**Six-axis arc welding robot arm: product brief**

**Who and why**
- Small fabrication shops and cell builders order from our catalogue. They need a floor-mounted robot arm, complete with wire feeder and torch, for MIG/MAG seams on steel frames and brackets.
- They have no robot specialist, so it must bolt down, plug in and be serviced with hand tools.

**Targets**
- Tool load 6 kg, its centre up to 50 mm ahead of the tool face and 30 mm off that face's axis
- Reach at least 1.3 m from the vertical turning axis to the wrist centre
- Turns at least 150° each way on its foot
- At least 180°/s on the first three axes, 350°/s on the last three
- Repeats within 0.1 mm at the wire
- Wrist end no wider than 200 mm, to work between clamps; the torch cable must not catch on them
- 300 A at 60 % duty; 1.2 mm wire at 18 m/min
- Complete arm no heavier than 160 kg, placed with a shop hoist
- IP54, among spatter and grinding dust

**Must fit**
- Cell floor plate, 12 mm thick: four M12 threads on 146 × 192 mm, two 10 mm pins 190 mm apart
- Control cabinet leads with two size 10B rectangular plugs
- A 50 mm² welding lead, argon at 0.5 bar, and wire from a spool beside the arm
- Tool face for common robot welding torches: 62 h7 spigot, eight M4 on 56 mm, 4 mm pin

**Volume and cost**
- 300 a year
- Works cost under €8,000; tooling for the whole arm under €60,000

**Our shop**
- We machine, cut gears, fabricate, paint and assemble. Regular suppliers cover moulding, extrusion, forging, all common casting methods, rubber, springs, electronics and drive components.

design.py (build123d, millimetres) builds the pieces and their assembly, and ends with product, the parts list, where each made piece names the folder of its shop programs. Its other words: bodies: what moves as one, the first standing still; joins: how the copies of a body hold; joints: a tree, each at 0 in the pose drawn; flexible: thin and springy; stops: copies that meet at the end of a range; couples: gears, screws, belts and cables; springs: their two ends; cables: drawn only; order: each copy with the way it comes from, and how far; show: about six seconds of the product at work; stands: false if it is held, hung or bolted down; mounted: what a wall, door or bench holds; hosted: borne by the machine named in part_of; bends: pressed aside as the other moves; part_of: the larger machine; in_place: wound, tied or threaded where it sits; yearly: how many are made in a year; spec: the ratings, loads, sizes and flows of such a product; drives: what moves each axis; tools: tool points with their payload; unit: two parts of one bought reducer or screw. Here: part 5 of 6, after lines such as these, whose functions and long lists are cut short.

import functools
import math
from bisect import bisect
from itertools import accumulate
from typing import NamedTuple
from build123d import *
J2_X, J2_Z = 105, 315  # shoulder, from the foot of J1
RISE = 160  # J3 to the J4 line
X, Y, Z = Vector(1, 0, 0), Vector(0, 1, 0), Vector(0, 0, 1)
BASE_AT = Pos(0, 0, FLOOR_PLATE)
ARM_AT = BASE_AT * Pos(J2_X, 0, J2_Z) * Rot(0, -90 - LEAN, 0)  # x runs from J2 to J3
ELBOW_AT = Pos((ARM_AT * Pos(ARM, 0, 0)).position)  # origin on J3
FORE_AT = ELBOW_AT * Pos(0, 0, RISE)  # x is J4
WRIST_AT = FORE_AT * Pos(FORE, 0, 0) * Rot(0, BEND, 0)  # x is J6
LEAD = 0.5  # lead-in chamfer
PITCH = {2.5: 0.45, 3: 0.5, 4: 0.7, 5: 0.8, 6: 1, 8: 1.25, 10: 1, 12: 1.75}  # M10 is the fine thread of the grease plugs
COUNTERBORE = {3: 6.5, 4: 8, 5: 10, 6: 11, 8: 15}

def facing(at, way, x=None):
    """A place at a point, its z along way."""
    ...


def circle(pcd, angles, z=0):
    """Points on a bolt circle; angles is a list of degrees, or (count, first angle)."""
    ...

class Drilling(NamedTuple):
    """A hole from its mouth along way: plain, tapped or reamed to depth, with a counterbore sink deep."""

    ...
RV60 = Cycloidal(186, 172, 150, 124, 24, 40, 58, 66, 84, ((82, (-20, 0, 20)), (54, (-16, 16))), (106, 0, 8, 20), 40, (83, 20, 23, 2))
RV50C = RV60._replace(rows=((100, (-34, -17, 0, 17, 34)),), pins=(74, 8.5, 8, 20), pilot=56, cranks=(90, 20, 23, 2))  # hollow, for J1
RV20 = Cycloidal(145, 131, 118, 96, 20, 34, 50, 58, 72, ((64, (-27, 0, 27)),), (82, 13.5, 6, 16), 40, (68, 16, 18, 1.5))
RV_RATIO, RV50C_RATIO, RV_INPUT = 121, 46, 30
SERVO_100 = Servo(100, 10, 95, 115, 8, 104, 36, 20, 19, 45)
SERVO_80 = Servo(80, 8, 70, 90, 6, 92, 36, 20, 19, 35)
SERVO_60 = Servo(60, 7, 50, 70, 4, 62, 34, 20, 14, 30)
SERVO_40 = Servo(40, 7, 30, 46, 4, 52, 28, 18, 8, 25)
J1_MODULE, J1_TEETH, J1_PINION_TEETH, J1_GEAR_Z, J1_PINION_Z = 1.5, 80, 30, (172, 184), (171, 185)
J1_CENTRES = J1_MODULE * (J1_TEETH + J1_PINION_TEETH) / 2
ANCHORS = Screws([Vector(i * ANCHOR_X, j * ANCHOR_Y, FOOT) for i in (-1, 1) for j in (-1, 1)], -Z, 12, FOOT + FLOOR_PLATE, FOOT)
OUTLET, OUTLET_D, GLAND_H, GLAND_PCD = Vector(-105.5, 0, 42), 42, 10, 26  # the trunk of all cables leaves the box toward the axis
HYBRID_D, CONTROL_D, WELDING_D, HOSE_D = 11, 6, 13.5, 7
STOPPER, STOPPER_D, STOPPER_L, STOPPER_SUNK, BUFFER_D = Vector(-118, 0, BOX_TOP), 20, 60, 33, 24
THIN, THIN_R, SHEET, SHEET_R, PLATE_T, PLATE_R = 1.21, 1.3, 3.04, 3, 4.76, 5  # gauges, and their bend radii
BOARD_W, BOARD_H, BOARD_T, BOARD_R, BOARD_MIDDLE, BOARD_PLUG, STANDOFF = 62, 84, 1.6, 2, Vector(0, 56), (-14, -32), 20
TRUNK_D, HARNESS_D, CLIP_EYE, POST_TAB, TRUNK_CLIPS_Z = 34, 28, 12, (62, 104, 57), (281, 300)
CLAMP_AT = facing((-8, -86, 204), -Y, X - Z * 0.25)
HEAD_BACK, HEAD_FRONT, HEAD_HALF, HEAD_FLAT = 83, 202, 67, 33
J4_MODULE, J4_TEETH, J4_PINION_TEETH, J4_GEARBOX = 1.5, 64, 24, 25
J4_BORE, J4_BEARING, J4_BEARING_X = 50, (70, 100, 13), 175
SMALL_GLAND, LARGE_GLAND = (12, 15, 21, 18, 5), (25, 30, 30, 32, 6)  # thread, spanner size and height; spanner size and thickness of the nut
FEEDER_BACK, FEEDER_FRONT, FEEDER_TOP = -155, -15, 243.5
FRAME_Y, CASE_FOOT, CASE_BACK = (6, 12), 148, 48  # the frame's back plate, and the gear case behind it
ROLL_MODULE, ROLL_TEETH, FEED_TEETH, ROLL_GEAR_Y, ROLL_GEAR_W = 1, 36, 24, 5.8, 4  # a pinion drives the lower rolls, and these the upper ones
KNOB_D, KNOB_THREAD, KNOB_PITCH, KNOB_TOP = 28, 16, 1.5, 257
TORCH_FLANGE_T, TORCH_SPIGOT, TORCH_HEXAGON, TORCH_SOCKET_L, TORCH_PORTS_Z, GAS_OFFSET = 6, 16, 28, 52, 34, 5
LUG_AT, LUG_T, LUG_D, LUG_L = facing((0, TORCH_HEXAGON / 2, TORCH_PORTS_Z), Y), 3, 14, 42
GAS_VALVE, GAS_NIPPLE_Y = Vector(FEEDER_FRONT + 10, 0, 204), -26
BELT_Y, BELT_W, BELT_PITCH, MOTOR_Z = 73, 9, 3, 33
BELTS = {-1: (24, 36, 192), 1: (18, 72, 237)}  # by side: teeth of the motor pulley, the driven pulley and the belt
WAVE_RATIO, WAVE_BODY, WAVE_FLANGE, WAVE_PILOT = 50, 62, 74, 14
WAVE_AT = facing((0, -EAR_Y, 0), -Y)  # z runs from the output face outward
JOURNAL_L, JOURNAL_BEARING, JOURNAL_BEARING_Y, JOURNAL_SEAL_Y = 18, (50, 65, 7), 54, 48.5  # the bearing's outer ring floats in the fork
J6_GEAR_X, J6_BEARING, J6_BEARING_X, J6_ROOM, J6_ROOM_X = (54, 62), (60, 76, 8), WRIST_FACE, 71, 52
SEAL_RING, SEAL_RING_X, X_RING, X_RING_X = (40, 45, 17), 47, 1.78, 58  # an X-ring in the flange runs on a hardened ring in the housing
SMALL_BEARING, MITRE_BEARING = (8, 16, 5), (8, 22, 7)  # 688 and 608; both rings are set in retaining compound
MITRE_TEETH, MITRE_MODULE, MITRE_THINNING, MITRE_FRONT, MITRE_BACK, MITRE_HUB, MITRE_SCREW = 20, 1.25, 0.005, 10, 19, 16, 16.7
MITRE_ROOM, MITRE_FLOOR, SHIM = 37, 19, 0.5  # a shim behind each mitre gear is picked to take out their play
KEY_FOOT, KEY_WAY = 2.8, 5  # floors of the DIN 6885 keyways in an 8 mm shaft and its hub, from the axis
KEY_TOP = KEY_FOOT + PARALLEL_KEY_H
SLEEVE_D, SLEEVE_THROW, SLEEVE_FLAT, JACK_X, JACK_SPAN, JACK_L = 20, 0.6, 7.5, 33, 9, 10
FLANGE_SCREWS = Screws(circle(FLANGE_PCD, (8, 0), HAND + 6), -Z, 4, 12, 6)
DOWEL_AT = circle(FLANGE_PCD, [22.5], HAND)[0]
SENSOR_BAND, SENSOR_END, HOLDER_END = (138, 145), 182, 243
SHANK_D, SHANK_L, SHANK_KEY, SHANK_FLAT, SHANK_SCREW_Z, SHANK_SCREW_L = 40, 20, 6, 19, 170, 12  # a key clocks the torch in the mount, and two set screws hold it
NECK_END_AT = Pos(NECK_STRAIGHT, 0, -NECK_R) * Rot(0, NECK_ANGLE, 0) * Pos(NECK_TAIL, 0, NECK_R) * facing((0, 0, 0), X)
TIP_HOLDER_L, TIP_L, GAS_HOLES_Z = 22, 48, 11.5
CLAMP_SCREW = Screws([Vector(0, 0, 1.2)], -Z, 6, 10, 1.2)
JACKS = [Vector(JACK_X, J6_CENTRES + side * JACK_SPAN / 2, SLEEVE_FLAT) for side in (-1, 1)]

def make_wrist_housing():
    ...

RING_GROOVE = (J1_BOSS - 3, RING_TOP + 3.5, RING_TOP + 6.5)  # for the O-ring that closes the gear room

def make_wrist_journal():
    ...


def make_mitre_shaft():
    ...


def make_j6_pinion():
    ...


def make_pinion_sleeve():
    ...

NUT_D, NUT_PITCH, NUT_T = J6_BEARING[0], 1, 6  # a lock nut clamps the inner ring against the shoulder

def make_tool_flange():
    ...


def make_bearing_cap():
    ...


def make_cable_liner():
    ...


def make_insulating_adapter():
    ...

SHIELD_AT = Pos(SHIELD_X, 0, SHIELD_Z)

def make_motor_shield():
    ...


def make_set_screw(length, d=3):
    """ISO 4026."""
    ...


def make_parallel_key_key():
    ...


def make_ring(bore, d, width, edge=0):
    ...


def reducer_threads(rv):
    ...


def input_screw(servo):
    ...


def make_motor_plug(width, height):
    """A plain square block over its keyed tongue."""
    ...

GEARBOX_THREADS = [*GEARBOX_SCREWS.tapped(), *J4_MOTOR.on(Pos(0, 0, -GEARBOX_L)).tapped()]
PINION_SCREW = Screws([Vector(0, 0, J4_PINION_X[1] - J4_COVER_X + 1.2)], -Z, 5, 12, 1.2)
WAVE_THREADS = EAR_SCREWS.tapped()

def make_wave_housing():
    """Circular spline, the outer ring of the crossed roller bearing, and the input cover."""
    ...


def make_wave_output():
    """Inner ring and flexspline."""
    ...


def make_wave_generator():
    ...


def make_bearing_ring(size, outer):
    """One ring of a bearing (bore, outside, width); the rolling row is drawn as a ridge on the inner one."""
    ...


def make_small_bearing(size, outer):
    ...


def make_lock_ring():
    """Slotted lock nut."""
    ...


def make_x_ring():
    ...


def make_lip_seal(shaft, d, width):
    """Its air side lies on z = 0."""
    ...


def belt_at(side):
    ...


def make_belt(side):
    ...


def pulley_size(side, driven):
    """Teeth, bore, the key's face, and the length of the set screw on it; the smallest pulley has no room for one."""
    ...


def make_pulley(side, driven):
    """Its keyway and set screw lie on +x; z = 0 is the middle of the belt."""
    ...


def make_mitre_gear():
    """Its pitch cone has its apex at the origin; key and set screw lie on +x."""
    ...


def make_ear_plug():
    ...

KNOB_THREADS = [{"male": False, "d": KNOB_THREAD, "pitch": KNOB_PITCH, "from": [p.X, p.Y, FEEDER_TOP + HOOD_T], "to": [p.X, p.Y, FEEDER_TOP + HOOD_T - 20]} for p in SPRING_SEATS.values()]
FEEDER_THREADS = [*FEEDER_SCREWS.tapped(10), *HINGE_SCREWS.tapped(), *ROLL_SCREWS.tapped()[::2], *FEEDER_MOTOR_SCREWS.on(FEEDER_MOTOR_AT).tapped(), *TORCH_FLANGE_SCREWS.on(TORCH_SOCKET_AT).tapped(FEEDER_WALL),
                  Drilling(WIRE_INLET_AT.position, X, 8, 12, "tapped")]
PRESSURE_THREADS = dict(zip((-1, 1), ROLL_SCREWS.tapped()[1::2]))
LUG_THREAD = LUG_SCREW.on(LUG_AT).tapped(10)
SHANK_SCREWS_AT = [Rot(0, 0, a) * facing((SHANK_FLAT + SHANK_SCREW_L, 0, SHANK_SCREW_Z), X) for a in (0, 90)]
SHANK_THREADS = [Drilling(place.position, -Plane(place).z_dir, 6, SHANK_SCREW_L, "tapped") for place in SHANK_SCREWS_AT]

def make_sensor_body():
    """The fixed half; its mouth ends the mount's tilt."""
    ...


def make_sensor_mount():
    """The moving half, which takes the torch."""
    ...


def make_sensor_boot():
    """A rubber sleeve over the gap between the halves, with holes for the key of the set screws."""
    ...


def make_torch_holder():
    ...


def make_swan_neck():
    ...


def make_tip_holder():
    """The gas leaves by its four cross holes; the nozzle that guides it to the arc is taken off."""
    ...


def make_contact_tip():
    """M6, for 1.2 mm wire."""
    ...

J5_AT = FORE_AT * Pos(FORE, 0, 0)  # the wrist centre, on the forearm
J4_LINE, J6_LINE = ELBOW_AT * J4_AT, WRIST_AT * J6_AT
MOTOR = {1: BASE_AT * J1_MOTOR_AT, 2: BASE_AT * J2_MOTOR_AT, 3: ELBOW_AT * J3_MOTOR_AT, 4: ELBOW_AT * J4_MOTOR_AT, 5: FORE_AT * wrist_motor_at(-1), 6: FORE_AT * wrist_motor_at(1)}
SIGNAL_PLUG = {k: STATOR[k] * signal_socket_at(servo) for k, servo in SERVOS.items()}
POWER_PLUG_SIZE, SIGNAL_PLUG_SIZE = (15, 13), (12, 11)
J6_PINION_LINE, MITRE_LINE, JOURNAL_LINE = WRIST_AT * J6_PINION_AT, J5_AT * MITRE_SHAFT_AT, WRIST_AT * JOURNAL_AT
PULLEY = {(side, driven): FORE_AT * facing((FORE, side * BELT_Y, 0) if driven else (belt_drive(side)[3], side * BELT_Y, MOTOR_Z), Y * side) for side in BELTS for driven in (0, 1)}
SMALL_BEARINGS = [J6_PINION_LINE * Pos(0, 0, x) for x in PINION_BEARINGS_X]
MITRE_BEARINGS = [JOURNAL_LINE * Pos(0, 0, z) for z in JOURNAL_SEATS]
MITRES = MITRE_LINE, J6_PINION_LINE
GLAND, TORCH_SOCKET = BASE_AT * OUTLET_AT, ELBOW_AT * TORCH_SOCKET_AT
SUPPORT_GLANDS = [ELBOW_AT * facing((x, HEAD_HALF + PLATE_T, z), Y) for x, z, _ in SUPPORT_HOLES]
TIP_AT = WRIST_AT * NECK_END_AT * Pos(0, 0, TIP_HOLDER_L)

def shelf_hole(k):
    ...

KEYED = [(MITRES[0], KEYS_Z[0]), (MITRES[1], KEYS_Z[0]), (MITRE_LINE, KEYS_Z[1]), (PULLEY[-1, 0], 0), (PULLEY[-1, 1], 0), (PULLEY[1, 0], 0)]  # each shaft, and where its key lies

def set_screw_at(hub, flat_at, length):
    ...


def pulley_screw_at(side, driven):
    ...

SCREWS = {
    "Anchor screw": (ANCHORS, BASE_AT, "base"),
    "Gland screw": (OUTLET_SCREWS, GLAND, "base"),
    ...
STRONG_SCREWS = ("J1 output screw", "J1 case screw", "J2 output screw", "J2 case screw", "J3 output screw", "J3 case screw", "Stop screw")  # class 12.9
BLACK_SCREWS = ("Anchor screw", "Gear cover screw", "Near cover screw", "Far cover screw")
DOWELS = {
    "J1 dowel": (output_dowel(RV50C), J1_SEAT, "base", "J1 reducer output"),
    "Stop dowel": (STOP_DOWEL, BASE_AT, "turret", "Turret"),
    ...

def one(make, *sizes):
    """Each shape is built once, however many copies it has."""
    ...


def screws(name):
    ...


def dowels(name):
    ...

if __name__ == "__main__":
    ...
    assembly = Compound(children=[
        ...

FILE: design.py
        *[SIGNAL_PLUG[k] * one(make_motor_plug, *SIGNAL_PLUG_SIZE) for k in SIGNAL_PLUG],  # Encoder plug
        FORE_AT * SHIELD_AT * make_motor_shield(),  # Motor shield-1
        PULLEY[-1, 0] * make_pulley(-1, 0),  # J5 motor pulley-1
        PULLEY[-1, 1] * make_pulley(-1, 1),  # J5 pulley-1
        PULLEY[1, 0] * make_pulley(1, 0),  # J6 motor pulley-1
        PULLEY[1, 1] * make_pulley(1, 1),  # J6 pulley-1
        *[pulley_screw_at(-1, driven) * one(make_set_screw, 4) for driven in (0, 1)],  # J5 set screw
        pulley_screw_at(1, 1) * make_set_screw(8),  # Long set screw-1
        FORE_AT * belt_at(-1) * make_belt(-1),  # J5 belt-1
        FORE_AT * belt_at(1) * make_belt(1),  # J6 belt-1
        J5_AT * WAVE_AT * make_wave_housing(),  # J5 reducer housing-1
        J5_AT * WAVE_AT * make_wave_generator(),  # J5 wave generator-1
        WRIST_AT * WAVE_AT * make_wave_output(),  # J5 reducer output-1
        WRIST_AT * make_wrist_housing(),  # Wrist housing-1
        WRIST_AT * facing((0, MITRE_FLOOR, 0), Y) * make_ear_plug(),  # Ear plug-1
        J5_AT * facing((0, JOURNAL_SEAL_Y, 0), Y) * make_lip_seal(*JOURNAL_BEARING[:2], 5),  # J5 seal-1
        J5_AT * facing((0, JOURNAL_BEARING_Y, 0), Y) * make_bearing_ring(JOURNAL_BEARING, True),  # J5 bearing outer ring-1
        J5_AT * facing((0, JOURNAL_BEARING_Y, 0), Y) * make_bearing_ring(JOURNAL_BEARING, False),  # J5 bearing inner ring-1
        JOURNAL_LINE * make_wrist_journal(),  # Wrist journal-1
        *[place * one(make_small_bearing, MITRE_BEARING, True) for place in MITRE_BEARINGS],  # Mitre bearing outer ring
        *[place * one(make_small_bearing, MITRE_BEARING, False) for place in MITRE_BEARINGS],  # Mitre bearing inner ring
        *[place * one(make_small_bearing, SMALL_BEARING, True) for place in SMALL_BEARINGS],  # Small bearing outer ring
        *[place * one(make_small_bearing, SMALL_BEARING, False) for place in SMALL_BEARINGS],  # Small bearing inner ring
        MITRE_LINE * make_mitre_shaft(),  # Mitre shaft-1
        *[place * one(make_mitre_gear) for place in MITRES],  # Mitre gear
        *[place * Pos(0, 0, MITRE_BACK) * one(make_ring, 8.05, 10.5, SHIM) for place in MITRES],  # Mitre shim
        *[place * facing((KEY_FOOT, 0, z), X, Z) * one(make_parallel_key_key) for place, z in KEYED],  # Shaft key
        *[set_screw_at(place * Pos(0, 0, MITRE_SCREW), KEY_TOP, 3) * one(make_set_screw, 3) for place in MITRES],  # Mitre set screw
        J6_PINION_LINE * make_j6_pinion(),  # J6 pinion-1
        J6_PINION_LINE * Pos(0, SLEEVE_THROW) * make_pinion_sleeve(),  # Pinion sleeve-1
        *[WRIST_AT * Pos(p + Z * JACK_L) * one(make_set_screw, JACK_L, 4) for p in JACKS],  # Jack screw
        J6_LINE * Pos(0, 0, SEAL_RING_X) * make_ring(*SEAL_RING, 0.8),  # J6 seal ring-1
        J6_LINE * Pos(0, 0, X_RING_X) * make_x_ring(),  # J6 seal-1
        J6_LINE * Pos(0, 0, J6_BEARING_X) * make_bearing_ring(J6_BEARING, True),  # J6 bearing outer ring-1
        J6_LINE * Pos(0, 0, J6_BEARING_X) * make_bearing_ring(J6_BEARING, False),  # J6 bearing inner ring-1
        J6_LINE * Pos(0, 0, J6_BEARING_X - NUT_T) * make_lock_ring(),  # Flange nut-1
        J6_LINE * make_tool_flange(),  # Tool flange-1
        J6_LINE * make_bearing_cap(),  # Bearing cap-1
        J6_LINE * Pos(DOWEL_AT - Z * 6) * make_ring(0, 4, 10, 0.4),  # Flange dowel-1
        J6_LINE * make_cable_liner(),  # Cable liner-1
        J6_LINE * make_insulating_adapter(),  # Insulating adapter-1
        *[J6_LINE * Pos(p + Z * 4.2) * one(make_ring, 0, COUNTERBORE[4] + 0.2, 4.5, LEAD) for p in FLANGE_SCREWS.points],  # Insulating cap
        J6_LINE * make_sensor_body(),  # Sensor body-1
        J6_LINE * make_sensor_mount(),  # Sensor mount-1
        J6_LINE * Pos(0, 0, SENSOR_BAND[0]) * make_ring(74, 80, SENSOR_BAND[1] - SENSOR_BAND[0], 0.4),  # Sensor band-1
        J6_LINE * make_sensor_boot(),  # Sensor boot-1
        *[J6_LINE * place * one(make_set_screw, SHANK_SCREW_L, 6) for place in SHANK_SCREWS_AT],  # Torch set screw
        J6_LINE * make_torch_holder(),  # Torch holder-1
        WRIST_AT * make_swan_neck(),  # Swan neck-1
        WRIST_AT * NECK_END_AT * make_tip_holder(),  # Tip holder-1
        TIP_AT * make_contact_tip(),  # Contact tip-1
        *screws("Anchor screw"),  # Anchor screw
        *screws("Gland screw"),  # Gland screw
        *screws("Base index screw"),  # Base index screw
        *screws("Earth screw"),  # Earth screw
        *screws("Connector plate screw"),  # Connector plate screw
        *screws("Socket screw"),  # Socket screw
        *screws("Standoff screw"),  # Standoff screw
        *screws("Board screw"),  # Board screw
        *screws("Hatch screw"),  # Hatch screw
        *screws("Guard screw"),  # Guard screw
        *screws("J1 output screw"),  # J1 output screw
        *screws("J1 case screw"),  # J1 case screw
        *screws("J1 motor screw"),  # J1 motor screw
        *screws("J1 gear screw"),  # J1 gear screw
        *screws("Stop screw"),  # Stop screw
        *screws("Ring index screw"),  # Ring index screw
        *screws("Lead bracket screw"),  # Lead bracket screw
        *screws("Trunk clip screw"),  # Trunk clip screw
        *screws("Clip screw"),  # Clip screw
        *screws("J2 case screw"),  # J2 case screw
        *screws("J2 motor screw"),  # J2 motor screw
        *screws("J2 gear screw"),  # J2 gear screw
        *screws("J2 output screw"),  # J2 output screw
        *screws("J3 output screw"),  # J3 output screw
        *screws("Spare screw"),  # Spare screw
        *screws("J3 case screw"),  # J3 case screw
        *screws("J3 motor screw"),  # J3 motor screw
        *screws("J3 gear screw"),  # J3 gear screw
        *screws("Retainer screw"),  # Retainer screw
        *screws("Gear cover screw"),  # Gear cover screw
        *screws("Gearbox screw"),  # Gearbox screw
        *screws("J4 motor screw"),  # J4 motor screw
        *screws("Pinion screw"),  # Pinion screw
        *screws("Conduit flange screw"),  # Conduit flange screw
        *screws("Port plate screw"),  # Port plate screw
        *screws("Neck cover screw"),  # Neck cover screw
        *screws("Hanger screw"),  # Hanger screw
        *screws("Support screw"),  # Support screw
        *screws("Elbow index screw"),  # Elbow index screw
        *screws("Saddle screw"),  # Saddle screw
        *screws("Feeder screw"),  # Feeder screw
        *screws("Feeder motor screw"),  # Feeder motor screw
        *screws("Roll screw"),  # Roll screw
        *screws("Socket flange screw"),  # Socket flange screw
        *screws("Lug screw"),  # Lug screw
        *screws("Hinge screw"),  # Hinge screw
        *screws("Hood screw"),  # Hood screw
        *screws("Tube screw"),  # Tube screw
        *screws("Fork screw"),  # Fork screw
        *screws("Tube index screw"),  # Tube index screw
        *screws("Near shield screw"),  # Near shield screw
        *screws("Far shield screw"),  # Far shield screw
        *screws("J5 case screw"),  # J5 case screw
        *screws("J5 motor screw"),  # J5 motor screw
        *screws("J6 motor screw"),  # J6 motor screw
        *screws("J5 plate screw"),  # J5 plate screw
        *screws("J6 plate screw"),  # J6 plate screw
        *screws("Near cover screw"),  # Near cover screw
        *screws("Far cover screw"),  # Far cover screw
        *screws("J5 output screw"),  # J5 output screw
        *screws("Journal screw"),  # Journal screw
        *screws("Cap screw"),  # Cap screw
        *screws("Flange screw"),  # Flange screw
        *screws("Sensor screw"),  # Sensor screw
        *dowels("J1 dowel"),  # J1 dowel
        *dowels("Stop dowel"),  # Stop dowel
        *dowels("J2 dowel"),  # J2 dowel
        *dowels("J3 dowel"),  # J3 dowel
        *dowels("Gear cover dowel"),  # Gear cover dowel
        *dowels("Spring pin"),  # Spring pin
        *dowels("Tube dowel"),  # Tube dowel
        *dowels("Fork dowel"),  # Fork dowel
        *dowels("J5 dowel"),  # J5 dowel
        *dowels("Cap dowel"),  # Cap dowel
        *dowels("Sensor dowel"),  # Sensor dowel
    ])


# ================================================================ the product
def numbers(v):
    return [round(c, 4) for c in v]


def spot(frame, *at):
    return numbers((frame * Pos(*at)).position)


def heading(frame, way=Z):
    return numbers((frame * Pos(way)).position - frame.position)

def copies(*names):
    """A name with a number is that copy; one without is every screw or dowel of that set, or the only copy."""
    counts = lambda name: len((SCREWS | DOWELS)[name][0].points) if name in SCREWS | DOWELS else 1
    return [copy for name in names for copy in ([name] if name.rpartition("-")[2].isdigit() else [f"{name}-{k + 1}" for k in range(counts(name))])]


def each(name, count):
    return [f"{name}-{k + 1}" for k in range(count)]


def made(name, material, finish, **more):
    return {name: {"folder": name.lower().replace(" ", "_"), "material": material, "finish": finish, **more}}


def bought(what, material, parts):
    """The parts of one bought unit: name: (finish, grams, tapped holes)."""
    tapped = lambda h: {"male": False, "d": h.d, "pitch": PITCH[h.d], "from": numbers(h.at), "to": numbers(h.at + h.way * h.depth)}
    listed = lambda threads: [t if isinstance(t, dict) else tapped(t) for t in threads]
    return {name: {"bought": what, "material": material, "finish": finish, "grams": grams, **({"threads": listed(threads[0])} if threads else {})} for name, (finish, grams, *threads) in parts.items()}


def thread(d, pitch, z0, z1, male=True):
    return {"male": male, "d": d, "pitch": pitch, "from": [0, 0, z0], "to": [0, 0, z1]}


def stud(d, length):
    return thread(d, PITCH[d], -length, 0)


def servo_unit(name, servo, rating, grams):
    shares = [round(grams * k) for k in (0.56, 0.2, 0.04, 0.2)]
    return bought(f"AC servo motor {rating}, {servo.square} flange, with shaft seal, thermal protector, 24 V brake and 23 bit absolute encoder", "steel", {
        f"{name} stator": (CHARCOAL, shares[0]),
        f"{name} brake": (CHARCOAL, shares[1]),
        f"{name} encoder": ("black plastic", shares[2]),
        f"{name} rotor": ("bright steel", shares[3], *[input_screw(servo).tapped()] * (servo.square >= 80))})


def reducer_unit(joint, rv, rating, grams):
    hollow = rv is RV50C
    kind = f"hollow, with cable tube, {RV50C_RATIO} to 1, centre gear {J1_TEETH} and pinion {J1_PINION_TEETH} teeth" if hollow else f"{RV_RATIO} to 1"
    return bought(f"cycloidal reducer, RV type {rating}, {kind}, for {joint}", "alloy steel", {
        f"{joint} reducer case": (BLACK, round(0.42 * grams)),
        f"{joint} reducer output": ("blackened steel", round(0.55 * grams), reducer_threads(rv)),
        f"{joint} input gear": ("ground steel", 290 if hollow else 170 if rv is RV60 else 140),
        **({f"{joint} centre gear": ("ground steel", 950)} if hollow else {})})


def gland_unit(name, size, cables, grams):
    d, nut = size[0], (-PLATE_T - size[4], -PLATE_T)
    return {**bought(f"strain relief fitting M{d} x 1.5 for {cables} mm, with clamping cage, anchorage type B of EN 62444", "PA6", {name: ("black plastic", grams, [thread(d, 1.5, nut[0] - 1, 0)])}),
            **bought(f"back nut M{d} x 1.5 for a strain relief fitting", "PA6", {f"{name} nut": ("black plastic", round(0.2 * grams, 1), [thread(d, 1.5, *nut, False)])})}


def bearing_unit(name, kind, size, grams):
    return bought("{} {} x {} x {}".format(kind, *size), "bearing steel", {f"{name} outer ring": ("ground steel", round(0.55 * grams)), f"{name} inner ring": ("ground steel", round(0.45 * grams))})


def pulley_unit(name, side, driven, grams):
    teeth, bore, _, screw = pulley_size(side, driven)
    hole = Drilling(X * (teeth * BELT_PITCH / math.tau), -X, 3, teeth * BELT_PITCH / math.tau - KEY_WAY, "tapped")
    return bought(f"toothed pulley, 3 mm round-tooth pitch, {teeth} teeth, for a 9 mm belt, bore {bore} with keyway", "aluminium 6061", {name: ("aluminium", grams, *[[hole]] * bool(screw))})


def motor_parts(name, k=1, rotor=False):
    return [f"{name} {part}-{k}" for part in ("stator", "brake", "encoder", "rotor")[: 3 + rotor]]


def dowel_name(pins):
    return f"hardened dowel pin {pins.d} m6 x {pins.length}, steel, ISO 8734"


def rings(name, k=1):
    return [f"{name} outer ring-{k}", f"{name} inner ring-{k}"]


def hinge(name, on, moves, frame, way=Z, **more):
    return {"name": name, "type": "hinge", "on": on, "moves": moves, "at": numbers(frame.position), "axis": heading(frame, way), **more}


def put(names, frame=None, way=Z, travel=60):
    """A step of the order: these come from that side of the frame."""
    names = [names] if isinstance(names, str) else names
    listed = [copy for name in names for copy in ([name] if name[0] == "@" else copies(name))]
    return {"put": listed, **({"from": heading(frame, way), "travel": travel} if frame else {})}


def screw_in(name, travel=0):
    pattern, frame, _ = SCREWS[name]
    return put(name, frame, -pattern.way, travel or pattern.length + 10)


def press_in(name):
    pattern, frame, _, _ = DOWELS[name]
    return put(name, frame, -pattern.way, pattern.length)


def group(name, *steps):
    return {"group": name, "steps": list(steps)}


def geared_motor(joint, name, k, frame):
    """A motor with its reducer's input gear, built aside and screwed on."""
    return [group(f"{joint} motor", put(motor_parts(name, k, True)), put(f"{joint} input gear", frame, Z, 60), screw_in(f"{joint} gear screw")), put(f"@{joint} motor", frame, -Z, 200), screw_in(f"{joint} motor screw", 200)]


def wrist_motor(joint, k, key, *set_screw):
    frame = MOTOR[k + 4]
    return [group(f"{joint} motor", put(motor_parts("Wrist motor", k, True)), put(f"Motor plate-{k}", frame, Z, 40), screw_in(f"{joint} motor screw", 110), put(key, frame, X, 10), put(f"{joint} motor pulley", frame, Z, 30),
                  *[put(screw, frame, X, 20) for screw in set_screw]),
            put(f"@{joint} motor", frame, Z, 130), screw_in(f"{joint} plate screw")]


def run(body, frame, *points):
    """Stations of a cable on one body; a point is (x, y, z), or that and the cable's direction there."""
    return [(body, Vector(spot(frame, *p[:3])), Vector(heading(frame, p[3])) if len(p) > 3 else None) for p in points]


def faired(stations):
    """Where no direction is given, the cable follows the arc through a station and its neighbours."""
    chord = lambda k: stations[k + 1][1] - stations[k][1]
    arc = lambda k: (chord(k - 1) / chord(k - 1).length ** 2 + chord(k) / chord(k).length ** 2).normalized()
    return [(body, place, arc(k) if way is None else way.normalized()) for k, (body, place, way) in enumerate(stations)]


def strand(bundle, off, angle):
    """One cable of a bundle, off its middle line; off may be a list, whose last number holds for the rest."""
    side, before, stations, offs = Z.rotate(Axis.X, angle), X, [], off if isinstance(off, list) else [off]
    for k, (body, place, way) in enumerate(faired(bundle)):
        side, before = side - (before + way) * (side.dot(way) / (1 + before.dot(way))), way
        stations.append((body, place + side * offs[min(k, len(offs) - 1)], way))
    return stations


def cable(d, finish, stations):
    return {"d": d, "finish": finish, "through": [[body, numbers(place), numbers(way)] for body, place, way in faired(stations)]}


GREY, BLACK, LIME, BEIGE, CHARCOAL = "#b4b8c2 paint", "#26282c paint", "#b5d334 paint", "#c4bfb9 paint", "#2e3033 paint"
WRIST_PLUGS = ["Power plug-3", "Power plug-4", "Encoder plug-5", "Encoder plug-6"]
FEED_UNIT = "DC gear motor 24 V 80 W, 12 to 1, on a four-roll MIG feed frame with pressure arms, insulated wire path and 24 V gas valve"
MOTOR_COPIES = [("Main motor", 1), ("Main motor", 2), ("J3 motor", 1), ("J4 motor", 1), ("Wrist motor", 1), ("Wrist motor", 2)]
BODIES = {
    "base": [],
    "turret": ["Turret", "J1 ring", "J1 reducer case", "J2 reducer case", "J1 stop", *each("Large O-ring", 2), *each("Eye bolt", 2), "Grease nipple-3", "Grease plug-2", "Lead bracket", *each("Hose gland", 2), "Lead coupling", "Coupling nut",
               *each("Hose gland nut", 2), "Gear room O-ring", "J1 seal", "Conduit clip", *each("Trunk clip", 2), "Index plate-4", *motor_parts("Main motor", 1), *motor_parts("Main motor", 2), *each("Encoder plug", 2)],
    "J1 centre gear": ["J1 centre gear"],
    "J1 rotor": ["Main motor rotor-1", "J1 input gear"],
    "J2 rotor": ["Main motor rotor-2", "J2 input gear"],
    "lower arm": ["Lower arm", "J2 reducer output", "J3 reducer output", *each("Crank O-ring", 6)[3:], *each("J3 crank O-ring", 3), *each("Grease nipple", 2), *each("Sleeve half", 2), "Lower strap", "Upper strap"],
    "elbow": ["Elbow", "J3 reducer case", "Small O-ring", *motor_parts("J3 motor"), *motor_parts("J4 motor"), *each("Power plug", 2), "Encoder plug-3", "Encoder plug-4", "Conduit flange", "Port plate", "Neck cover", "Lead hanger",
              "Index plate-2", "Eye bolt-3", "Grease plug-3", "Grease plug-4", "J4 bearing outer ring", "J4 retainer", "J4 front seal", "J4 gear cover", "J4 rear seal", "J4 gearbox housing", "Feeder bracket", "Feeder insulator",
              *each("Insulating bush", 2), *each("Feeder washer", 2), "Feeder body", "Feeder motor", "Socket flange", "Torch socket", "Cable lug", "Lug washer", "Terminal boot", "Wire inlet", "Hinge fixed leaf",
              *each("Pressure spring", 2), *each("Tension knob", 2), "Roll screw-1", "Roll screw-3", "Lead support", "Lead gland", "Lead gland nut", "Hose gland-3", "Hose gland nut-3"],
    "rear arm": ["Rear pressure arm", "Roll screw-2"],
    "front arm": ["Front pressure arm", "Roll screw-4"],
    "hood": ["Feeder hood", "Hood pane", "Hood catch", "Hinge moving leaf", *each("Hood nut", 2)],
    "feed pinion": ["Feed pinion"],
    **{f"roll {k}": [f"Roll gear-{k}", f"Feed roll-{k}"] for k in (1, 2, 3, 4)},
    "J3 rotor": ["J3 motor rotor", "J3 input gear"],
    "J4 rotor": ["J4 motor rotor", "J4 gearbox input"],
    "J4 pinion": ["J4 pinion", "J4 gearbox output", "Pinion washer"],
    "forearm": ["Forearm tube", "Wear sleeve", "Index plate-3", "J4 shaft", "J4 split gear", *each("Gear spring", 4), "Gear circlip", "J4 bearing inner ring", "Fork", *each("Hole plug", 8), "Near cover", "Far cover", *each("Motor plate", 2),
                *motor_parts("Wrist motor", 1), *motor_parts("Wrist motor", 2), *WRIST_PLUGS, "Motor shield", "J5 belt", "J6 belt", "J5 reducer housing", "J5 seal",
                "J5 bearing outer ring"],
    "J5 rotor": ["Wrist motor rotor-1", "J5 motor pulley", "Shaft key-4", "J5 set screw-1"],
    "J5 input": ["J5 wave generator", "J5 pulley", "Shaft key-5", "J5 set screw-2"],
    "J6 rotor": ["Wrist motor rotor-2", "J6 motor pulley", "Shaft key-6"],
    "wrist": ["Wrist housing", "J5 reducer output", "Wrist journal", "J5 bearing inner ring", *each("Mitre bearing outer ring", 2), *each("Small bearing outer ring", 3), "Pinion sleeve", *each("Jack screw", 2), "J6 seal ring",
              "J6 bearing outer ring", "Bearing cap", "Ear plug"],
    "mitre shaft": ["Mitre shaft", "Mitre gear-1", "Mitre shim-1", "Shaft key-1", "Shaft key-3", "Mitre set screw-1", "J6 pulley", "Long set screw", *each("Mitre bearing inner ring", 2)],
    "J6 pinion": ["J6 pinion", "Mitre gear-2", "Mitre shim-2", "Shaft key-2", "Mitre set screw-2", *each("Small bearing inner ring", 3)],
    "flange": ["Tool flange", "J6 bearing inner ring", "Flange nut", "J6 seal", "Flange dowel", "Cable liner", "Insulating adapter", *each("Insulating cap", 8), "Sensor body", "Sensor band", "Sensor boot"],
    "torch": ["Sensor mount", *each("Torch set screw", 2), "Torch holder", "Swan neck", "Tip holder", "Contact tip"],
}
PRESSURE_ARMS = {"rear arm": -1, "front arm": 1}
TORCH = ["Torch holder", "Swan neck", "Tip holder"]

# The trunk rises from the box through the tube of J1. Its cables, made for torsion, twist over the 340 between the gland and the clips on the turret
TRUNK = (run("base", BASE_AT, (OUTLET.X - GLAND_H - 1, 0, OUTLET.Z, X), (OUTLET.X + 1, 0, OUTLET.Z, X), (-50, 0, 37, X), (-14.6, 0, 51.6), (0, 0, 87, Z))
         + run("turret", BASE_AT, (0, 0, TRUNK_CLIPS_Z[0] - 7, Z), (0, 0, TRUNK_CLIPS_Z[1] + 7, Z)))
TRUNK_ANGLES = (300, 240, 120, 60, 180, 0)
TRUNK_STRANDS = [strand(TRUNK, [GLAND_PCD / 2] * 2 + [HYBRID_D], angle) for angle in TRUNK_ANGLES]
# Four of them go on in a sleeve, which hangs in a loop of 440 under the shoulder for J2, and lies in one round the upper hub for J3
HARNESS = (TRUNK[-1:] + run("turret", BASE_AT, (-5, -33, 355, (-0.2, -0.9, 0.45)), (-18, -79, 353, (-0.3, -0.8, -0.5)), (-30, -103, 305, (-0.1, 0, -1)))
           + run("turret", BASE_AT * CLAMP_AT, (-HARNESS_D / 2 - CLIP_EYE, 0, HARNESS_D / 2 + CLAMP_SCREW.grip, -Y))
           + run("turret", BASE_AT, (-40, -128, 166, (0.05, -0.85, -0.5)), (9, -216, 170, (0.65, -0.75, 0.2)))
           + run("lower arm", ARM_AT, (29, -256, 17, (0.75, 0.35, -0.55)), (101, -187, -1, (0.6, 0.8, 0)), (190, -162, 0, X), (470, -162, 0, X), (530, -174, 12), (576, -196, 16))
           + run("elbow", ELBOW_AT, (4, -203, -11), (-11, -206, 45), (15, -185, 82), (52, -159, 87), (71, -144, 81), (99, -114, 72), (111, -72, 69, Y), (111, -58, 69, Y)))
HARNESS_SLEEVES = faired(HARNESS)[2:10], faired(HARNESS)[10:]
HYBRIDS = {
    1: run("turret", BASE_AT, (-30, 18, 361, (-0.7, 0.45, 0.55)), (-73, 55, 367), (-84, J1_CENTRES, 322, -Z)),
    2: run("turret", BASE_AT, (5, -10, 382, (0.5, -0.5, 0.7)), (47, -41, 403), (84, -35, 403), (J2_X, 3, 399, Y)),
    3: strand(HARNESS, 8, 107)[1:] + run("elbow", ELBOW_AT, (109, -41, 60), (113, -4, 44), (102, 17, 18), (65, 21, 0, -X)),
    4: strand(HARNESS, 8, 17)[1:] + run("elbow", ELBOW_AT, (120, -34, 63), (106, 17, 20), (80, 75, 14), (41, 99, 74), (11, 98, 101), (-40.5, 95.2, 113.3, -X)),
    5: (strand(HARNESS, 8, 197)[1:]
        + run("elbow", ELBOW_AT, (101, -29, 65), (87, 4, 49), (63, 23, 43), (20, 23, 58), (7, 4, 102), (45, -11, 140), (82, -13, 147, X))
        + run("forearm", FORE_AT, (215, -13, -13, X), (300, -19, -4), (400, -16, 6), (440, -15, 6.5, X), (493.8, -15, 6.5, X))),
    6: (strand(HARNESS, 8, 287)[1:]
        + run("elbow", ELBOW_AT, (111, -36, 73), (97, 5, 48), (80, 25, 46), (40, 33, 63), (26, 22, 85), (38, 1, 122), (62, 1, 139), (88, 3, 142, X))
        + run("forearm", FORE_AT, (215, 4, -18, X), (300, 19, -8), (390, 16, 5.5), (449.6, 15, 6.5, X))),
}
ENCODER_LEADS = {
    1: run("turret", BASE_AT, (-50, 46, 377), (-55, J1_CENTRES - 6, 374.5, Y)),
    2: run("turret", BASE_AT, (50, -1, 419), (95, 62, 421), (J2_X, 102.5, 375.5, -Z)),
    3: run("elbow", ELBOW_AT, (98, 45, 22), (76, 73, 5), (50.5, 80.5, 0, -X)),
    4: run("elbow", ELBOW_AT, (6, 112, 96), (-66, 118, 108), (-97, 105, 113), (-105.5, 87.2, 113.3, -Y)),
    5: run("forearm", FORE_AT, (420, -2, 17), (429, 23, 16), (456, 33.5, 7, X), (495.3, 33.5, 8, X)),
    6: run("forearm", FORE_AT, (350, 10, 15), (385, -17, 20), (420, -32, 11), (451.1, -33.5, 8, X)),
}
BRAKE_LEADS = {1: run("turret", BASE_AT, (-60, 42, 356), (-66, 67.5, 350, Y)), 2: run("turret", BASE_AT, (46, 6, 409), (61, 61, 392), (90, 78, 381, X))}
BRANCHES = {k: [stations[0] if k in BRAKE_LEADS else faired(stations)[-3]] for k, stations in HYBRIDS.items()}  # where the thin leads leave each hybrid cable
CONTROL_LINE = (strand(HARNESS, [0, 17, 17, 17, 18.5, 17, 17, 17, 11.5, 11.5], 332)[1:11]
                + run("lower arm", ARM_AT, (576, -198, 20))
                + run("elbow", ELBOW_AT, (-12, -207, -13), (-51, -202, 32), (-45, -163, 85), (-5, -93, 101), (28, -58, 122), (49, -30, 175), (29, -4, 207), (-1, 2, 211, -X)))
FEEDER_LEAD = run("elbow", ELBOW_AT, (42, 10, 222), (11, 66, 239), (-17, 97, 240), (-32.7, 102, 228.3, (-1, 0, -1)))
# Behind the gland the jackets end: phases and earth go to the near socket, all other cores in a loom to the far one.
# Each loops through the end of the box away from its socket first, so that the plate is drawn 150 off and turned while it is wired
POWER_LOOP = run("base", BASE_AT, (-139, 46, 36, Y), (-141, 63, 43), (-142, 70, 59), (-144, 63, 75), (-145, 46, 82, -Y), (-145, -30, 82, -Y), (-153, -49, 78), (-172, -58, 74, -X))
POWER_CORES = [[(body, place, -way)] + strand(POWER_LOOP, 4, angle - 30) for ((body, place, way), *_), angle in zip(TRUNK_STRANDS, TRUNK_ANGLES)]
SIGNAL_LOOM = run("base", BASE_AT, (OUTLET.X - GLAND_H - 1, 0, OUTLET.Z, -X), (-140, -11, 38), (-147, -51, 30), (-133, -78, 58), (-132, -62, 89), (-144, -15, 95), (-136, 30, 95), (-143, 47, 91), (-172, 60, 79, -X))
BATTERY_LEAD = run("base", BASE_AT, (-167, 14, 24, -X), (-177, 23, 24), (-164, 43, 22), (-155, 56, 32), (-172, 60, 42, -X))
# Lead and hoses are fast at both ends and hang free between, in one bight on the far side, which pays out as the arm reaches
# Lead and gas hose, tied together, have 1300 there, and the farthest pose of J2 and J3 asks for 1200
WELDING_LEAD = (run("turret", shelf_hole(2), (0, 0, 60, Z)) + run("turret", BASE_AT, (-53, -14, 527, (-0.7, 0.1, 0.7)), (-139, 11, 554, (-0.9, 0.45, -0.07)))
                + run("elbow", ELBOW_AT, (-233, 329, 45, (0.05, 0.55, 0.85)), (-41, 261, 192, (0.5, -0.85, 0.2)))
                + run("elbow", SUPPORT_GLANDS[0], (0, 0, LARGE_GLAND[2], -Z)) + run("elbow", TORCH_SOCKET * LUG_AT, (LUG_L, 0, LUG_D / 2, -X)))
GAS_HOSE = (run("turret", shelf_hole(1), (0, 0, -32, Z), (0, 0, 6, Z)) + strand(WELDING_LEAD, 10.5, 70)[1:-2]
            + run("elbow", SUPPORT_GLANDS[1], (0, 0, SMALL_GLAND[2], -Z), (0, 0, FRAME_Y[1] - HEAD_HALF - PLATE_T, -Z)))
# The wire conduit has 1790 for the same pose at its least radius. It turns through 335 degrees, so 10 N at the spool become 32 N at the rolls
CONDUIT_R = 155  # 1.2 mm wire takes a set below 110, so it arches a little higher than the lead
WIRE_HOSE = (run("turret", shelf_hole(0) * Pos(0, 0, 6) * Rot(0, 0, 140), (0, 0, -38, Z), *[(CONDUIT_R * (1 - p.X), 0, CONDUIT_R * p.Y, (p.Y, 0, p.X)) for p in circle(2, [0, 30, 60, 90])])
             + run("elbow", ELBOW_AT, (-441, 432, -15, (-0.68, -0.65, 0.34)), (-458, 185, 95, (0.58, -0.75, 0.31)), (-307, 50, 138, (0.72, -0.65, 0.25)), (-177, 0, RISE, X)))
GAS_LINK = run("elbow", ELBOW_AT, (GAS_VALVE.X, GAS_NIPPLE_Y, GAS_VALVE.Z, -Y), (-1.5, -44, 197.5), (7, -51, 182), (15.5, -44, 166.5), (FEEDER_FRONT + TORCH_PORTS_Z, GAS_NIPPLE_Y, RISE, Y))
TORCH_CABLE = (run("elbow", ELBOW_AT, (FEEDER_FRONT + TORCH_SOCKET_L, 0, RISE, X), (75, 0, RISE))
               + run("forearm", FORE_AT, (200, 0, 1), (300, 0, -3), (410, 0, -15), (520, 0, -15), (598, 0, 26), (677, 0, 40))
               + run("wrist", WRIST_AT, (1, 0, -7), (55, 0, 0, X))
               + run("flange", WRIST_AT, (110, 0, 0, X)) + run("torch", WRIST_AT, (212, 0, 0, X)))
SENSOR_LEAD = (run("elbow", ELBOW_AT, (-1, -8, 198, X), (35, -10, 195), (76, -12, 176))
               + run("forearm", FORE_AT, (200, -12, 13), (300, -25, 12), (400, -27, -9), (520, -15, -14), (600, -14, 16), (675, -14, 35))
               + run("wrist", WRIST_AT, (-1, -14, -8), (55, -14, 0, X))
               + run("flange", WRIST_AT, (97, -14, 0, X), (117, -19.8, 0, (1, -0.7, 0))))

product = {
    "name": "Six-axis arc welding robot",
    "yearly": 300,
    "pieces": {
        **made("Base", "cast iron", BLACK),
        **made("Turret", "ductile iron", GREY),
        **made("Lower arm", "ductile iron", GREY),
        **made("Elbow", "aluminium A356", GREY),
        **made("Forearm tube", "aluminium A356", GREY),
        **made("Fork", "aluminium A356", GREY),
        **made("Near cover", "aluminium A356", LIME),
        **made("Far cover", "aluminium A356", LIME),
        **made("Wrist housing", "aluminium A356", GREY),
        **made("J1 ring", "ductile iron", BLACK),
        **made("J1 stop", "steel C45", "blackened steel"),
        **made("J4 shaft", "alloy steel 42CrMo4", "steel"),
        **made("J4 pinion", "alloy steel 42CrMo4", "steel"),
        **made("J4 split gear", "alloy steel 42CrMo4", "steel"),
        **made("Gear spring", "spring steel", "steel"),
        **made("J4 retainer", "aluminium 6061-T6", "aluminium"),
        **made("J4 gear cover", "aluminium 6061-T6", "#26282c aluminium"),
        **made("Wrist journal", "steel C45", "blackened steel"),
        **made("Mitre shaft", "steel C45", "steel"),
        **made("J6 pinion", "alloy steel 42CrMo4", "steel"),
        **made("Pinion sleeve", "steel C45", "steel"),
        **made("Tool flange", "alloy steel 42CrMo4", "blackened steel"),
        **made("Bearing cap", "aluminium 6061-T6", "#4a4d52 paint"),
        **made("Cable liner", "acetal (POM)", "white plastic"),
        **made("Insulating adapter", "phenolic laminate", "black plastic"),
        **made("Feeder insulator", "phenolic laminate", "black plastic"),
        **made("Connector plate", "mild steel S235", BLACK),
        **made("Plate gasket", "rubber NBR", "black rubber"),
        **made("Cable guard", "steel DC01", "#3a3d43 paint"),
        **made("Rating plate", "aluminium 5052-H32", "aluminium"),
        **made("Index plate", "copper", "copper"),
        **made("Lead bracket", "mild steel S235", BLACK),
        **made("Port plate", "steel DC01", BLACK),
        **made("Neck cover", "steel DC01", GREY),
        **made("Lead hanger", "steel DC01", BLACK),
        **made("Feeder bracket", "mild steel S235", BLACK),
        **made("Feeder hood", "steel DC01", BEIGE),
        **made("Hood pane", "PC", "clear"),
        **made("Motor plate", "mild steel S235", "zinc steel"),
        **made("Motor shield", "steel DC01", "zinc steel"),
        **made("Battery board", "FR4", "green plastic"),
        **made("Sleeve half", "fabric", "#ececec fabric"),
        **made("Battery hatch", "steel DC01", BLACK),
        **made("Hatch gasket", "rubber NBR", "black rubber"),
        **made("Lead support", "mild steel S235", BLACK),
        **made("Insulating bush", "phenolic laminate", "black plastic"),
        **made("Pressure spring", "spring steel", "steel"),
        **servo_unit("Main motor", SERVO_100, "200 V 1.5 kW, 4.77 N m", 5900),
        **servo_unit("J3 motor", SERVO_80, "200 V 750 W, 2.39 N m", 3200),
        **servo_unit("J4 motor", SERVO_60, "200 V 200 W, 0.64 N m", 1300),
        **servo_unit("Wrist motor", SERVO_40, "200 V 100 W, 0.32 N m", 680),
        **reducer_unit("J1", RV50C, "size 50, 490 N m", 8600),
        **reducer_unit("J2", RV60, "size 60, 600 N m", 8900),
        **reducer_unit("J3", RV20, "size 20, 167 N m", 4700),
        **bought(f"precision planetary gearbox, size 60, {J4_GEARBOX} to 1, 40 N m, backlash 1 arcmin", "alloy steel", {"J4 gearbox housing": ("blackened steel", 800, GEARBOX_THREADS), "J4 gearbox input": ("bright steel", 90), "J4 gearbox output": ("bright steel", 230, PINION_SCREW.tapped())}),
        **bought(f"strain wave reducer, flat unit 17 with input shaft, {WAVE_RATIO} to 1, 16 N m", "alloy steel", {"J5 reducer housing": ("grey steel", 240), "J5 reducer output": ("bright steel", 160, WAVE_THREADS), "J5 wave generator": ("bright steel", 60)}),
        **bearing_unit("J4 bearing", "crossed roller bearing", J4_BEARING, 350),
        **bearing_unit("J5 bearing", "thin section bearing, clearance C3,", JOURNAL_BEARING, 52),
        **bearing_unit("J6 bearing", "sealed crossed roller bearing", J6_BEARING, 90),
        **{f"{name} {ring} ring": {"bought": f"BEARING {size}"} for name, size in (("Small bearing", 688), ("Mitre bearing", 608)) for ring in ("outer", "inner")},
        **pulley_unit("J5 motor pulley", -1, 0, 12),
        **pulley_unit("J5 pulley", -1, 1, 28),
        **pulley_unit("J6 motor pulley", 1, 0, 6),
        **pulley_unit("J6 pulley", 1, 1, 72),
        **{name: {"bought": f"timing belt round-tooth 3 mm, 9 wide, endless, {BELTS[side][2] * BELT_PITCH} long, {BELTS[side][2]} teeth", "material": "rubber", "finish": "black rubber", "grams": 13, "flexible": True} for name, side in (("J5 belt", -1), ("J6 belt", 1))},
        **bought(f"ground mitre gear, module {MITRE_MODULE}, {MITRE_TEETH} teeth, bore 8 with keyway, case-hardened", "case-hardening steel 16MnCr5", {"Mitre gear": ("steel", 19, [Drilling(Vector(MITRE_HUB / 2, 0, MITRE_SCREW), -X, 3, MITRE_HUB / 2 - KEY_WAY, "tapped")])}),
        **bought("inner ring shim 8 x 10.5, 0.4 to 0.6 thick in steps of 0.01", "spring steel", {"Mitre shim": ("steel", 0.2)}),
        **bought("parallel key DIN6885 A 2 x 2 x 8, steel C45", "steel C45", {"Shaft key": ("bright steel", 0.24)}),
        **bought("rotary shaft seal 80 x 100 x 10, type AS with dust lip, nbr", "rubber", {"J4 front seal": ("black rubber", 55)}),
        **bought("rotary shaft seal 60 x 80 x 8, type A, nbr", "rubber", {"J4 rear seal": ("black rubber", 39)}),
        **bought("rotary shaft seal 50 x 65 x 5, type A, nbr", "rubber", {"J5 seal": ("black rubber", 11)}),
        **bought("rotary shaft seal 45 x 60 x 8, type AS with dust lip, nbr", "rubber", {"J1 seal": ("black rubber", 17)}),
        **bought("shaft wear sleeve 79.4 x 80 x 13, hardened and ground", "stainless steel 420", {"Wear sleeve": ("bright steel", 8)}),
        **bought("inner ring IR 40 x 45 x 17, hardened and ground", "bearing steel", {"J6 seal ring": ("ground steel", 43)}),
        **bought("X-ring 44.17 x 1.78, nbr", "rubber", {"J6 seal": ("black rubber", 0.5)}),
        **bought("thin slotted lock nut M60 x 1, 68 x 6, steel", "steel", {"Flange nut": ("blackened steel", 34, [thread(NUT_D, NUT_PITCH, 0, NUT_T, False)])}),
        "Large O-ring": {"bought": f"ORING {RV60.body - 3}x2"},
        "Small O-ring": {"bought": f"ORING {RV20.body - 3}x2"},
        "Gear room O-ring": {"bought": f"ORING {RING_GROOVE[0]}x2"},
        "Crank O-ring": {"bought": "ORING {}x{}".format(*RV60.cranks[2:])},
        "J3 crank O-ring": {"bought": "ORING {}x{}".format(*RV20.cranks[2:])},
        "Gear circlip": {"bought": "shaft snap ring SW 60 x 1.5, circlip without lugs", "material": "spring steel", "finish": "blackened steel", "grams": 5, "flexible": True},
        **bought("large washer M5, 20 x 1.2", "steel", {"Pinion washer": ("zinc steel", 3)}),
        "Earth washer": {"bought": "ISO7089 M6"},
        **bought("extra large washer ISO 7094 M8, 28 x 3, zinc steel", "steel", {"Feeder washer": ("zinc steel", 13)}),
        "Lug washer": {"bought": "ISO7089 M8"},
        "Stop pin": {"bought": f"ISO2338 {STOPPER_D}x{STOPPER_L}"},
        **bought("polyurethane tube 20 x 24, 25 long, 90 Shore A", "TPU", {"Stop sleeve": ("black rubber", 5)}),
        **{name: {"bought": dowel_name(pins), "material": "bearing steel", "finish": "ground steel", "grams": round(0.0061 * pins.d**2 * pins.length, 1)} for name, (pins, *_) in DOWELS.items()},
        **bought("taper screw plug DIN906 M10x1, steel, hexagon socket 5", "mild steel S235", {"Grease plug": ("zinc steel", 3.9, [stud(10, 8)])}),
        "Hood nut": {"bought": "ISO10511 M3"},
        "Flange dowel": {"bought": "ISO2338 4x10"},
        **bought("swivelling eye bolt M8, 300 kg in any direction, forged alloy steel", "forged alloy steel", {"Eye bolt": ("zinc steel", 47, [stud(8, 13)])}),
        **bought("conical lubricating nipple with M6 thread", "zinc steel", {"Grease nipple": ("zinc steel", 3, [stud(6, 5.5)])}),
        **bought("brass spacing post 20 long, tapped M3 at both ends", "brass", {"Standoff": ("brass", 4, [Drilling(Vector(), Z, 3, 6, "tapped"), Drilling(Z * STANDOFF, -Z, 3, 6, "tapped")])}),
        **bought("push-in blanking plug for a 6.6 hole, head 9, nbr", "rubber", {"Hole plug": ("black rubber", 1)}),
        **bought("push-in blanking plug for a 34 hole, head 36.5, nbr", "rubber", {"Ear plug": ("black rubber", 5)}),
        **bought("heavy duty rectangular power connector, size 10B, bulkhead housing and plug hood, three modules of 3 x 40 A and 4 x 10 A, and earth, 400 V", "aluminium", {"Base socket": ("#c9cbcc paint", 190), "Plug hood": ("#c9cbcc paint", 210)}),
        **bought("heavy duty rectangular signal connector, size 10B, bulkhead housing and plug hood, two modules of 12 x 10 A and one of 25 x 4 A", "aluminium", {"Signal socket": ("#c9cbcc paint", 180), "Signal hood": ("#c9cbcc paint", 200)}),
        **bought("keyed latching motor plug, 6 poles, 250 V 15 A, IP67", "PA6", {"Power plug": ("black plastic", 9)}),
        **bought("keyed latching encoder plug, 7 poles, IP67", "PA6", {"Encoder plug": ("black plastic", 4)}),
        **bought("split cable entry flange for a 42 hole, with strain relief, IP65", "PA6", {"Harness gland": ("black plastic", 14)}),
        **bought("slit sealing insert 45 square x 9, for six cables of 11 and one of 6, nbr", "rubber", {"Gland insert": ("black rubber", 11)}),
        **gland_unit("Hose gland", SMALL_GLAND, "3.5 to 7", 4),
        **gland_unit("Lead gland", LARGE_GLAND, "9 to 17", 18),
        **bought("conduit flange, bore 29", "PA6", {"Conduit flange": ("black plastic", 12)}),
        **bought("P-clip 28, steel, rubber lined", "steel", {"Conduit clip": ("blackened steel", 13)}),
        **bought("P-clip 34, steel, rubber lined", "steel", {"Trunk clip": ("blackened steel", 18)}),
        **bought("insulated welding cable panel coupling with plug, 35 to 50 mm2, 350 A", "brass", {"Lead coupling": ("black rubber", 160, [thread(20, 1.5, -22, 0)])}),
        **bought("brass back nut M20 x 1.5", "brass", {"Coupling nut": ("brass", 16, [thread(20, 1.5, -PLATE_T - 6, -PLATE_T, False)])}),
        **bought("hook-and-loop strap 12 x 350", "fabric", {"Lower strap": ("#dcdad2 fabric", 4)}),
        **bought("hook-and-loop strap 12 x 330", "fabric", {"Upper strap": ("#e4e4e2 fabric", 4)}),
        **bought("friction torque hinge 50 x 36, 0.5 N m, steel", "steel", {"Hinge fixed leaf": ("blackened steel", 14), "Hinge moving leaf": ("blackened steel", 11)}),
        **bought("snap-in flush pull with magnetic catch, 18 x 36, 30 N", "ABS", {"Hood catch": ("black plastic", 8)}),
        # The feed motor turns the pinion through the unit's own gear case, whose inside is not drawn
        **bought(FEED_UNIT, "aluminium", {"Feeder body": ("#3a3d43 paint", 1900, FEEDER_THREADS + KNOB_THREADS),
                                          **{f"{end} pressure arm": ("aluminium", 40, [PRESSURE_THREADS[side]]) for end, side in (("Rear", -1), ("Front", 1))}}),
        **bought("fluted knob 28 with a steel stud M16 x 1.5, 36 long", "steel", {"Tension knob": ("black plastic", 62, [thread(KNOB_THREAD, KNOB_PITCH, 0, 36)])}),
        **bought(FEED_UNIT, "steel", {"Feeder motor": (CHARCOAL, 1500), "Feed pinion": ("steel", 20)}),
        **bought(f"feed roll carrier gear, module {ROLL_MODULE}, {ROLL_TEETH} teeth, with two dogs, hardened", "steel", {"Roll gear": ("steel", 31)}),
        **bought("torch socket in an insulating flange and shroud, 350 A, with M8 terminal and gas nipple", "brass", {"Torch socket": ("brass", 170, LUG_THREAD)}),
        **bought("torch socket in an insulating flange and shroud, 350 A, with M8 terminal and gas nipple", "bakelite", {"Socket flange": ("black plastic", 38)}),
        **bought("tubular cable lug 50 mm2, M8", "copper", {"Cable lug": ("zinc steel", 28)}),
        **bought("insulating boot for an M8 lug on 50 mm2, epdm", "rubber", {"Terminal boot": ("black rubber", 11)}),
        **bought("insulating plug for an 8 counterbore, 4.5 thick, silicone", "silicone", {"Insulating cap": ("black rubber", 0.3)}),
        **bought("quick coupling for the liner hose, with M8 stud", "brass", {"Wire inlet": ("brass", 30, [stud(8, 9)])}),
        **bought("feed roll 36, V groove for 1.2 mm wire, hardened, with two dog holes", "steel", {"Feed roll": ("bright steel", 72)}),
        **bought("torch collision sensor, hollow, sprung onto its seat, tilts 6 degrees from 12 N m, 24 V break contact", "aluminium", {"Sensor body": ("#34363a paint", 400), "Sensor mount": ("#34363a paint", 260, SHANK_THREADS)}),
        **bought("boot for the collision sensor, silicone", "silicone", {"Sensor boot": ("#34363a plastic", 38)}),
        **bought("cover ring 74 x 80 x 7 for the collision sensor", "acetal", {"Sensor band": ("#e6e6e4 plastic", 7)}),
        **bought("air-cooled MIG robot torch, 350 A, 35 degree neck, keyed shank 40", "aluminium", {
            "Torch holder": ("#34363a plastic", 600), "Swan neck": ("#1c1d20 plastic", 260),
            "Tip holder": ("brass", 28, [Drilling(Z * TIP_HOLDER_L, -Z, 6, 9, "tapped")])}),
        **bought("contact tip M6, for 1.2 mm wire", "copper", {"Contact tip": ("copper", 11, [stud(6, 8)])}),
        **{name: {"bought": f"ISO4026 M{d}x{length}"} for name, d, length in (("J5 set screw", 3, 4), ("Long set screw", 3, 8), ("Mitre set screw", 3, 3), ("Jack screw", 4, JACK_L), ("Torch set screw", 6, SHANK_SCREW_L))},
        **{name: {"bought": f"ISO4762 M{s.d}x{s.length}" + " 12.9" * (name in STRONG_SCREWS), "finish": "blackened steel" if name in BLACK_SCREWS else "zinc steel"} | ({"hosted": True} if s is ANCHORS else {}) for name, (s, _, _) in SCREWS.items()},
    },
    "bodies": {body: copies(*names, *(name for name, (_, _, owner, *_) in (SCREWS | DOWELS).items() if owner == body)) for body, names in BODIES.items()},
    # Screws and the flange's nut go in with threadlocker, and covers, caps and motor flanges on liquid gasket; the wrist gears are greased for life
    "joins": [[*copies(a, b), how] for a, b, how in [
        ("Rating plate", "Base", "glue"), ("Hood pane", "Feeder hood", "glue"),
        ("Hood catch", "Feeder hood", "snap"),
        *[(f"Power plug-{k}", f"{motor} stator-{n}", "snap") for k, (motor, n) in enumerate(MOTOR_COPIES[2:], 1)],
        *[(f"Encoder plug-{k}", f"{motor} encoder-{n}", "snap") for k, (motor, n) in enumerate(MOTOR_COPIES, 1)],
        ("Sleeve half-1", "Sleeve half-2", "sew"), ("Lower strap", "Sleeve half-1", "sew"), ("Upper strap", "Sleeve half-1", "sew"),  # one seam is sewn, the other is hook-and-loop
        ("J1 seal", "Turret", "press"), ("Ear plug", "Wrist housing", "press"), ("Terminal boot", "Cable lug", "press"), ("Sensor boot", "Sensor body", "press"),
        ("J4 front seal", "J4 retainer", "press"), ("J4 rear seal", "J4 gear cover", "press"), ("J5 seal", "Fork", "press"), ("Wear sleeve", "Forearm tube", "press"), ("J6 seal ring", "Wrist housing", "press"),
        ("J5 bearing inner ring", "Wrist journal", "press"), ("J6 bearing inner ring", "Tool flange", "press"), ("Flange dowel", "Tool flange", "press"), ("Stop pin", "Base", "press"), ("Stop sleeve", "Stop pin", "press"),
        *[(pin, seat, "press") for name, (*_, seat) in DOWELS.items() for pin in copies(name)],
        *[(piece, seat, "press") for name, count, seat in (("Hole plug", 8, "Fork"), ("Insulating cap", 8, "Insulating adapter")) for piece in each(name, count)],
        *[(ring, seat, "glue") for name, count, seat in (("Mitre bearing outer ring", 2, "Wrist journal"), ("Mitre bearing inner ring", 2, "Mitre shaft"), ("Small bearing outer ring", 3, "Pinion sleeve"), ("Small bearing inner ring", 3, "J6 pinion"))
          for ring in each(name, count)],
        # Keyed hubs are set in retaining compound too, so that reversing finds no play
        ("Mitre gear-1", "Mitre shaft", "glue"), ("Mitre gear-2", "J6 pinion", "glue"), ("J6 pulley", "Mitre shaft", "glue"), ("J4 pinion", "J4 gearbox output", "glue"),
        ("J5 motor pulley", "Wrist motor rotor-1", "glue"), ("J5 pulley", "J5 wave generator", "glue"), ("J6 motor pulley", "Wrist motor rotor-2", "glue"),
    ]],
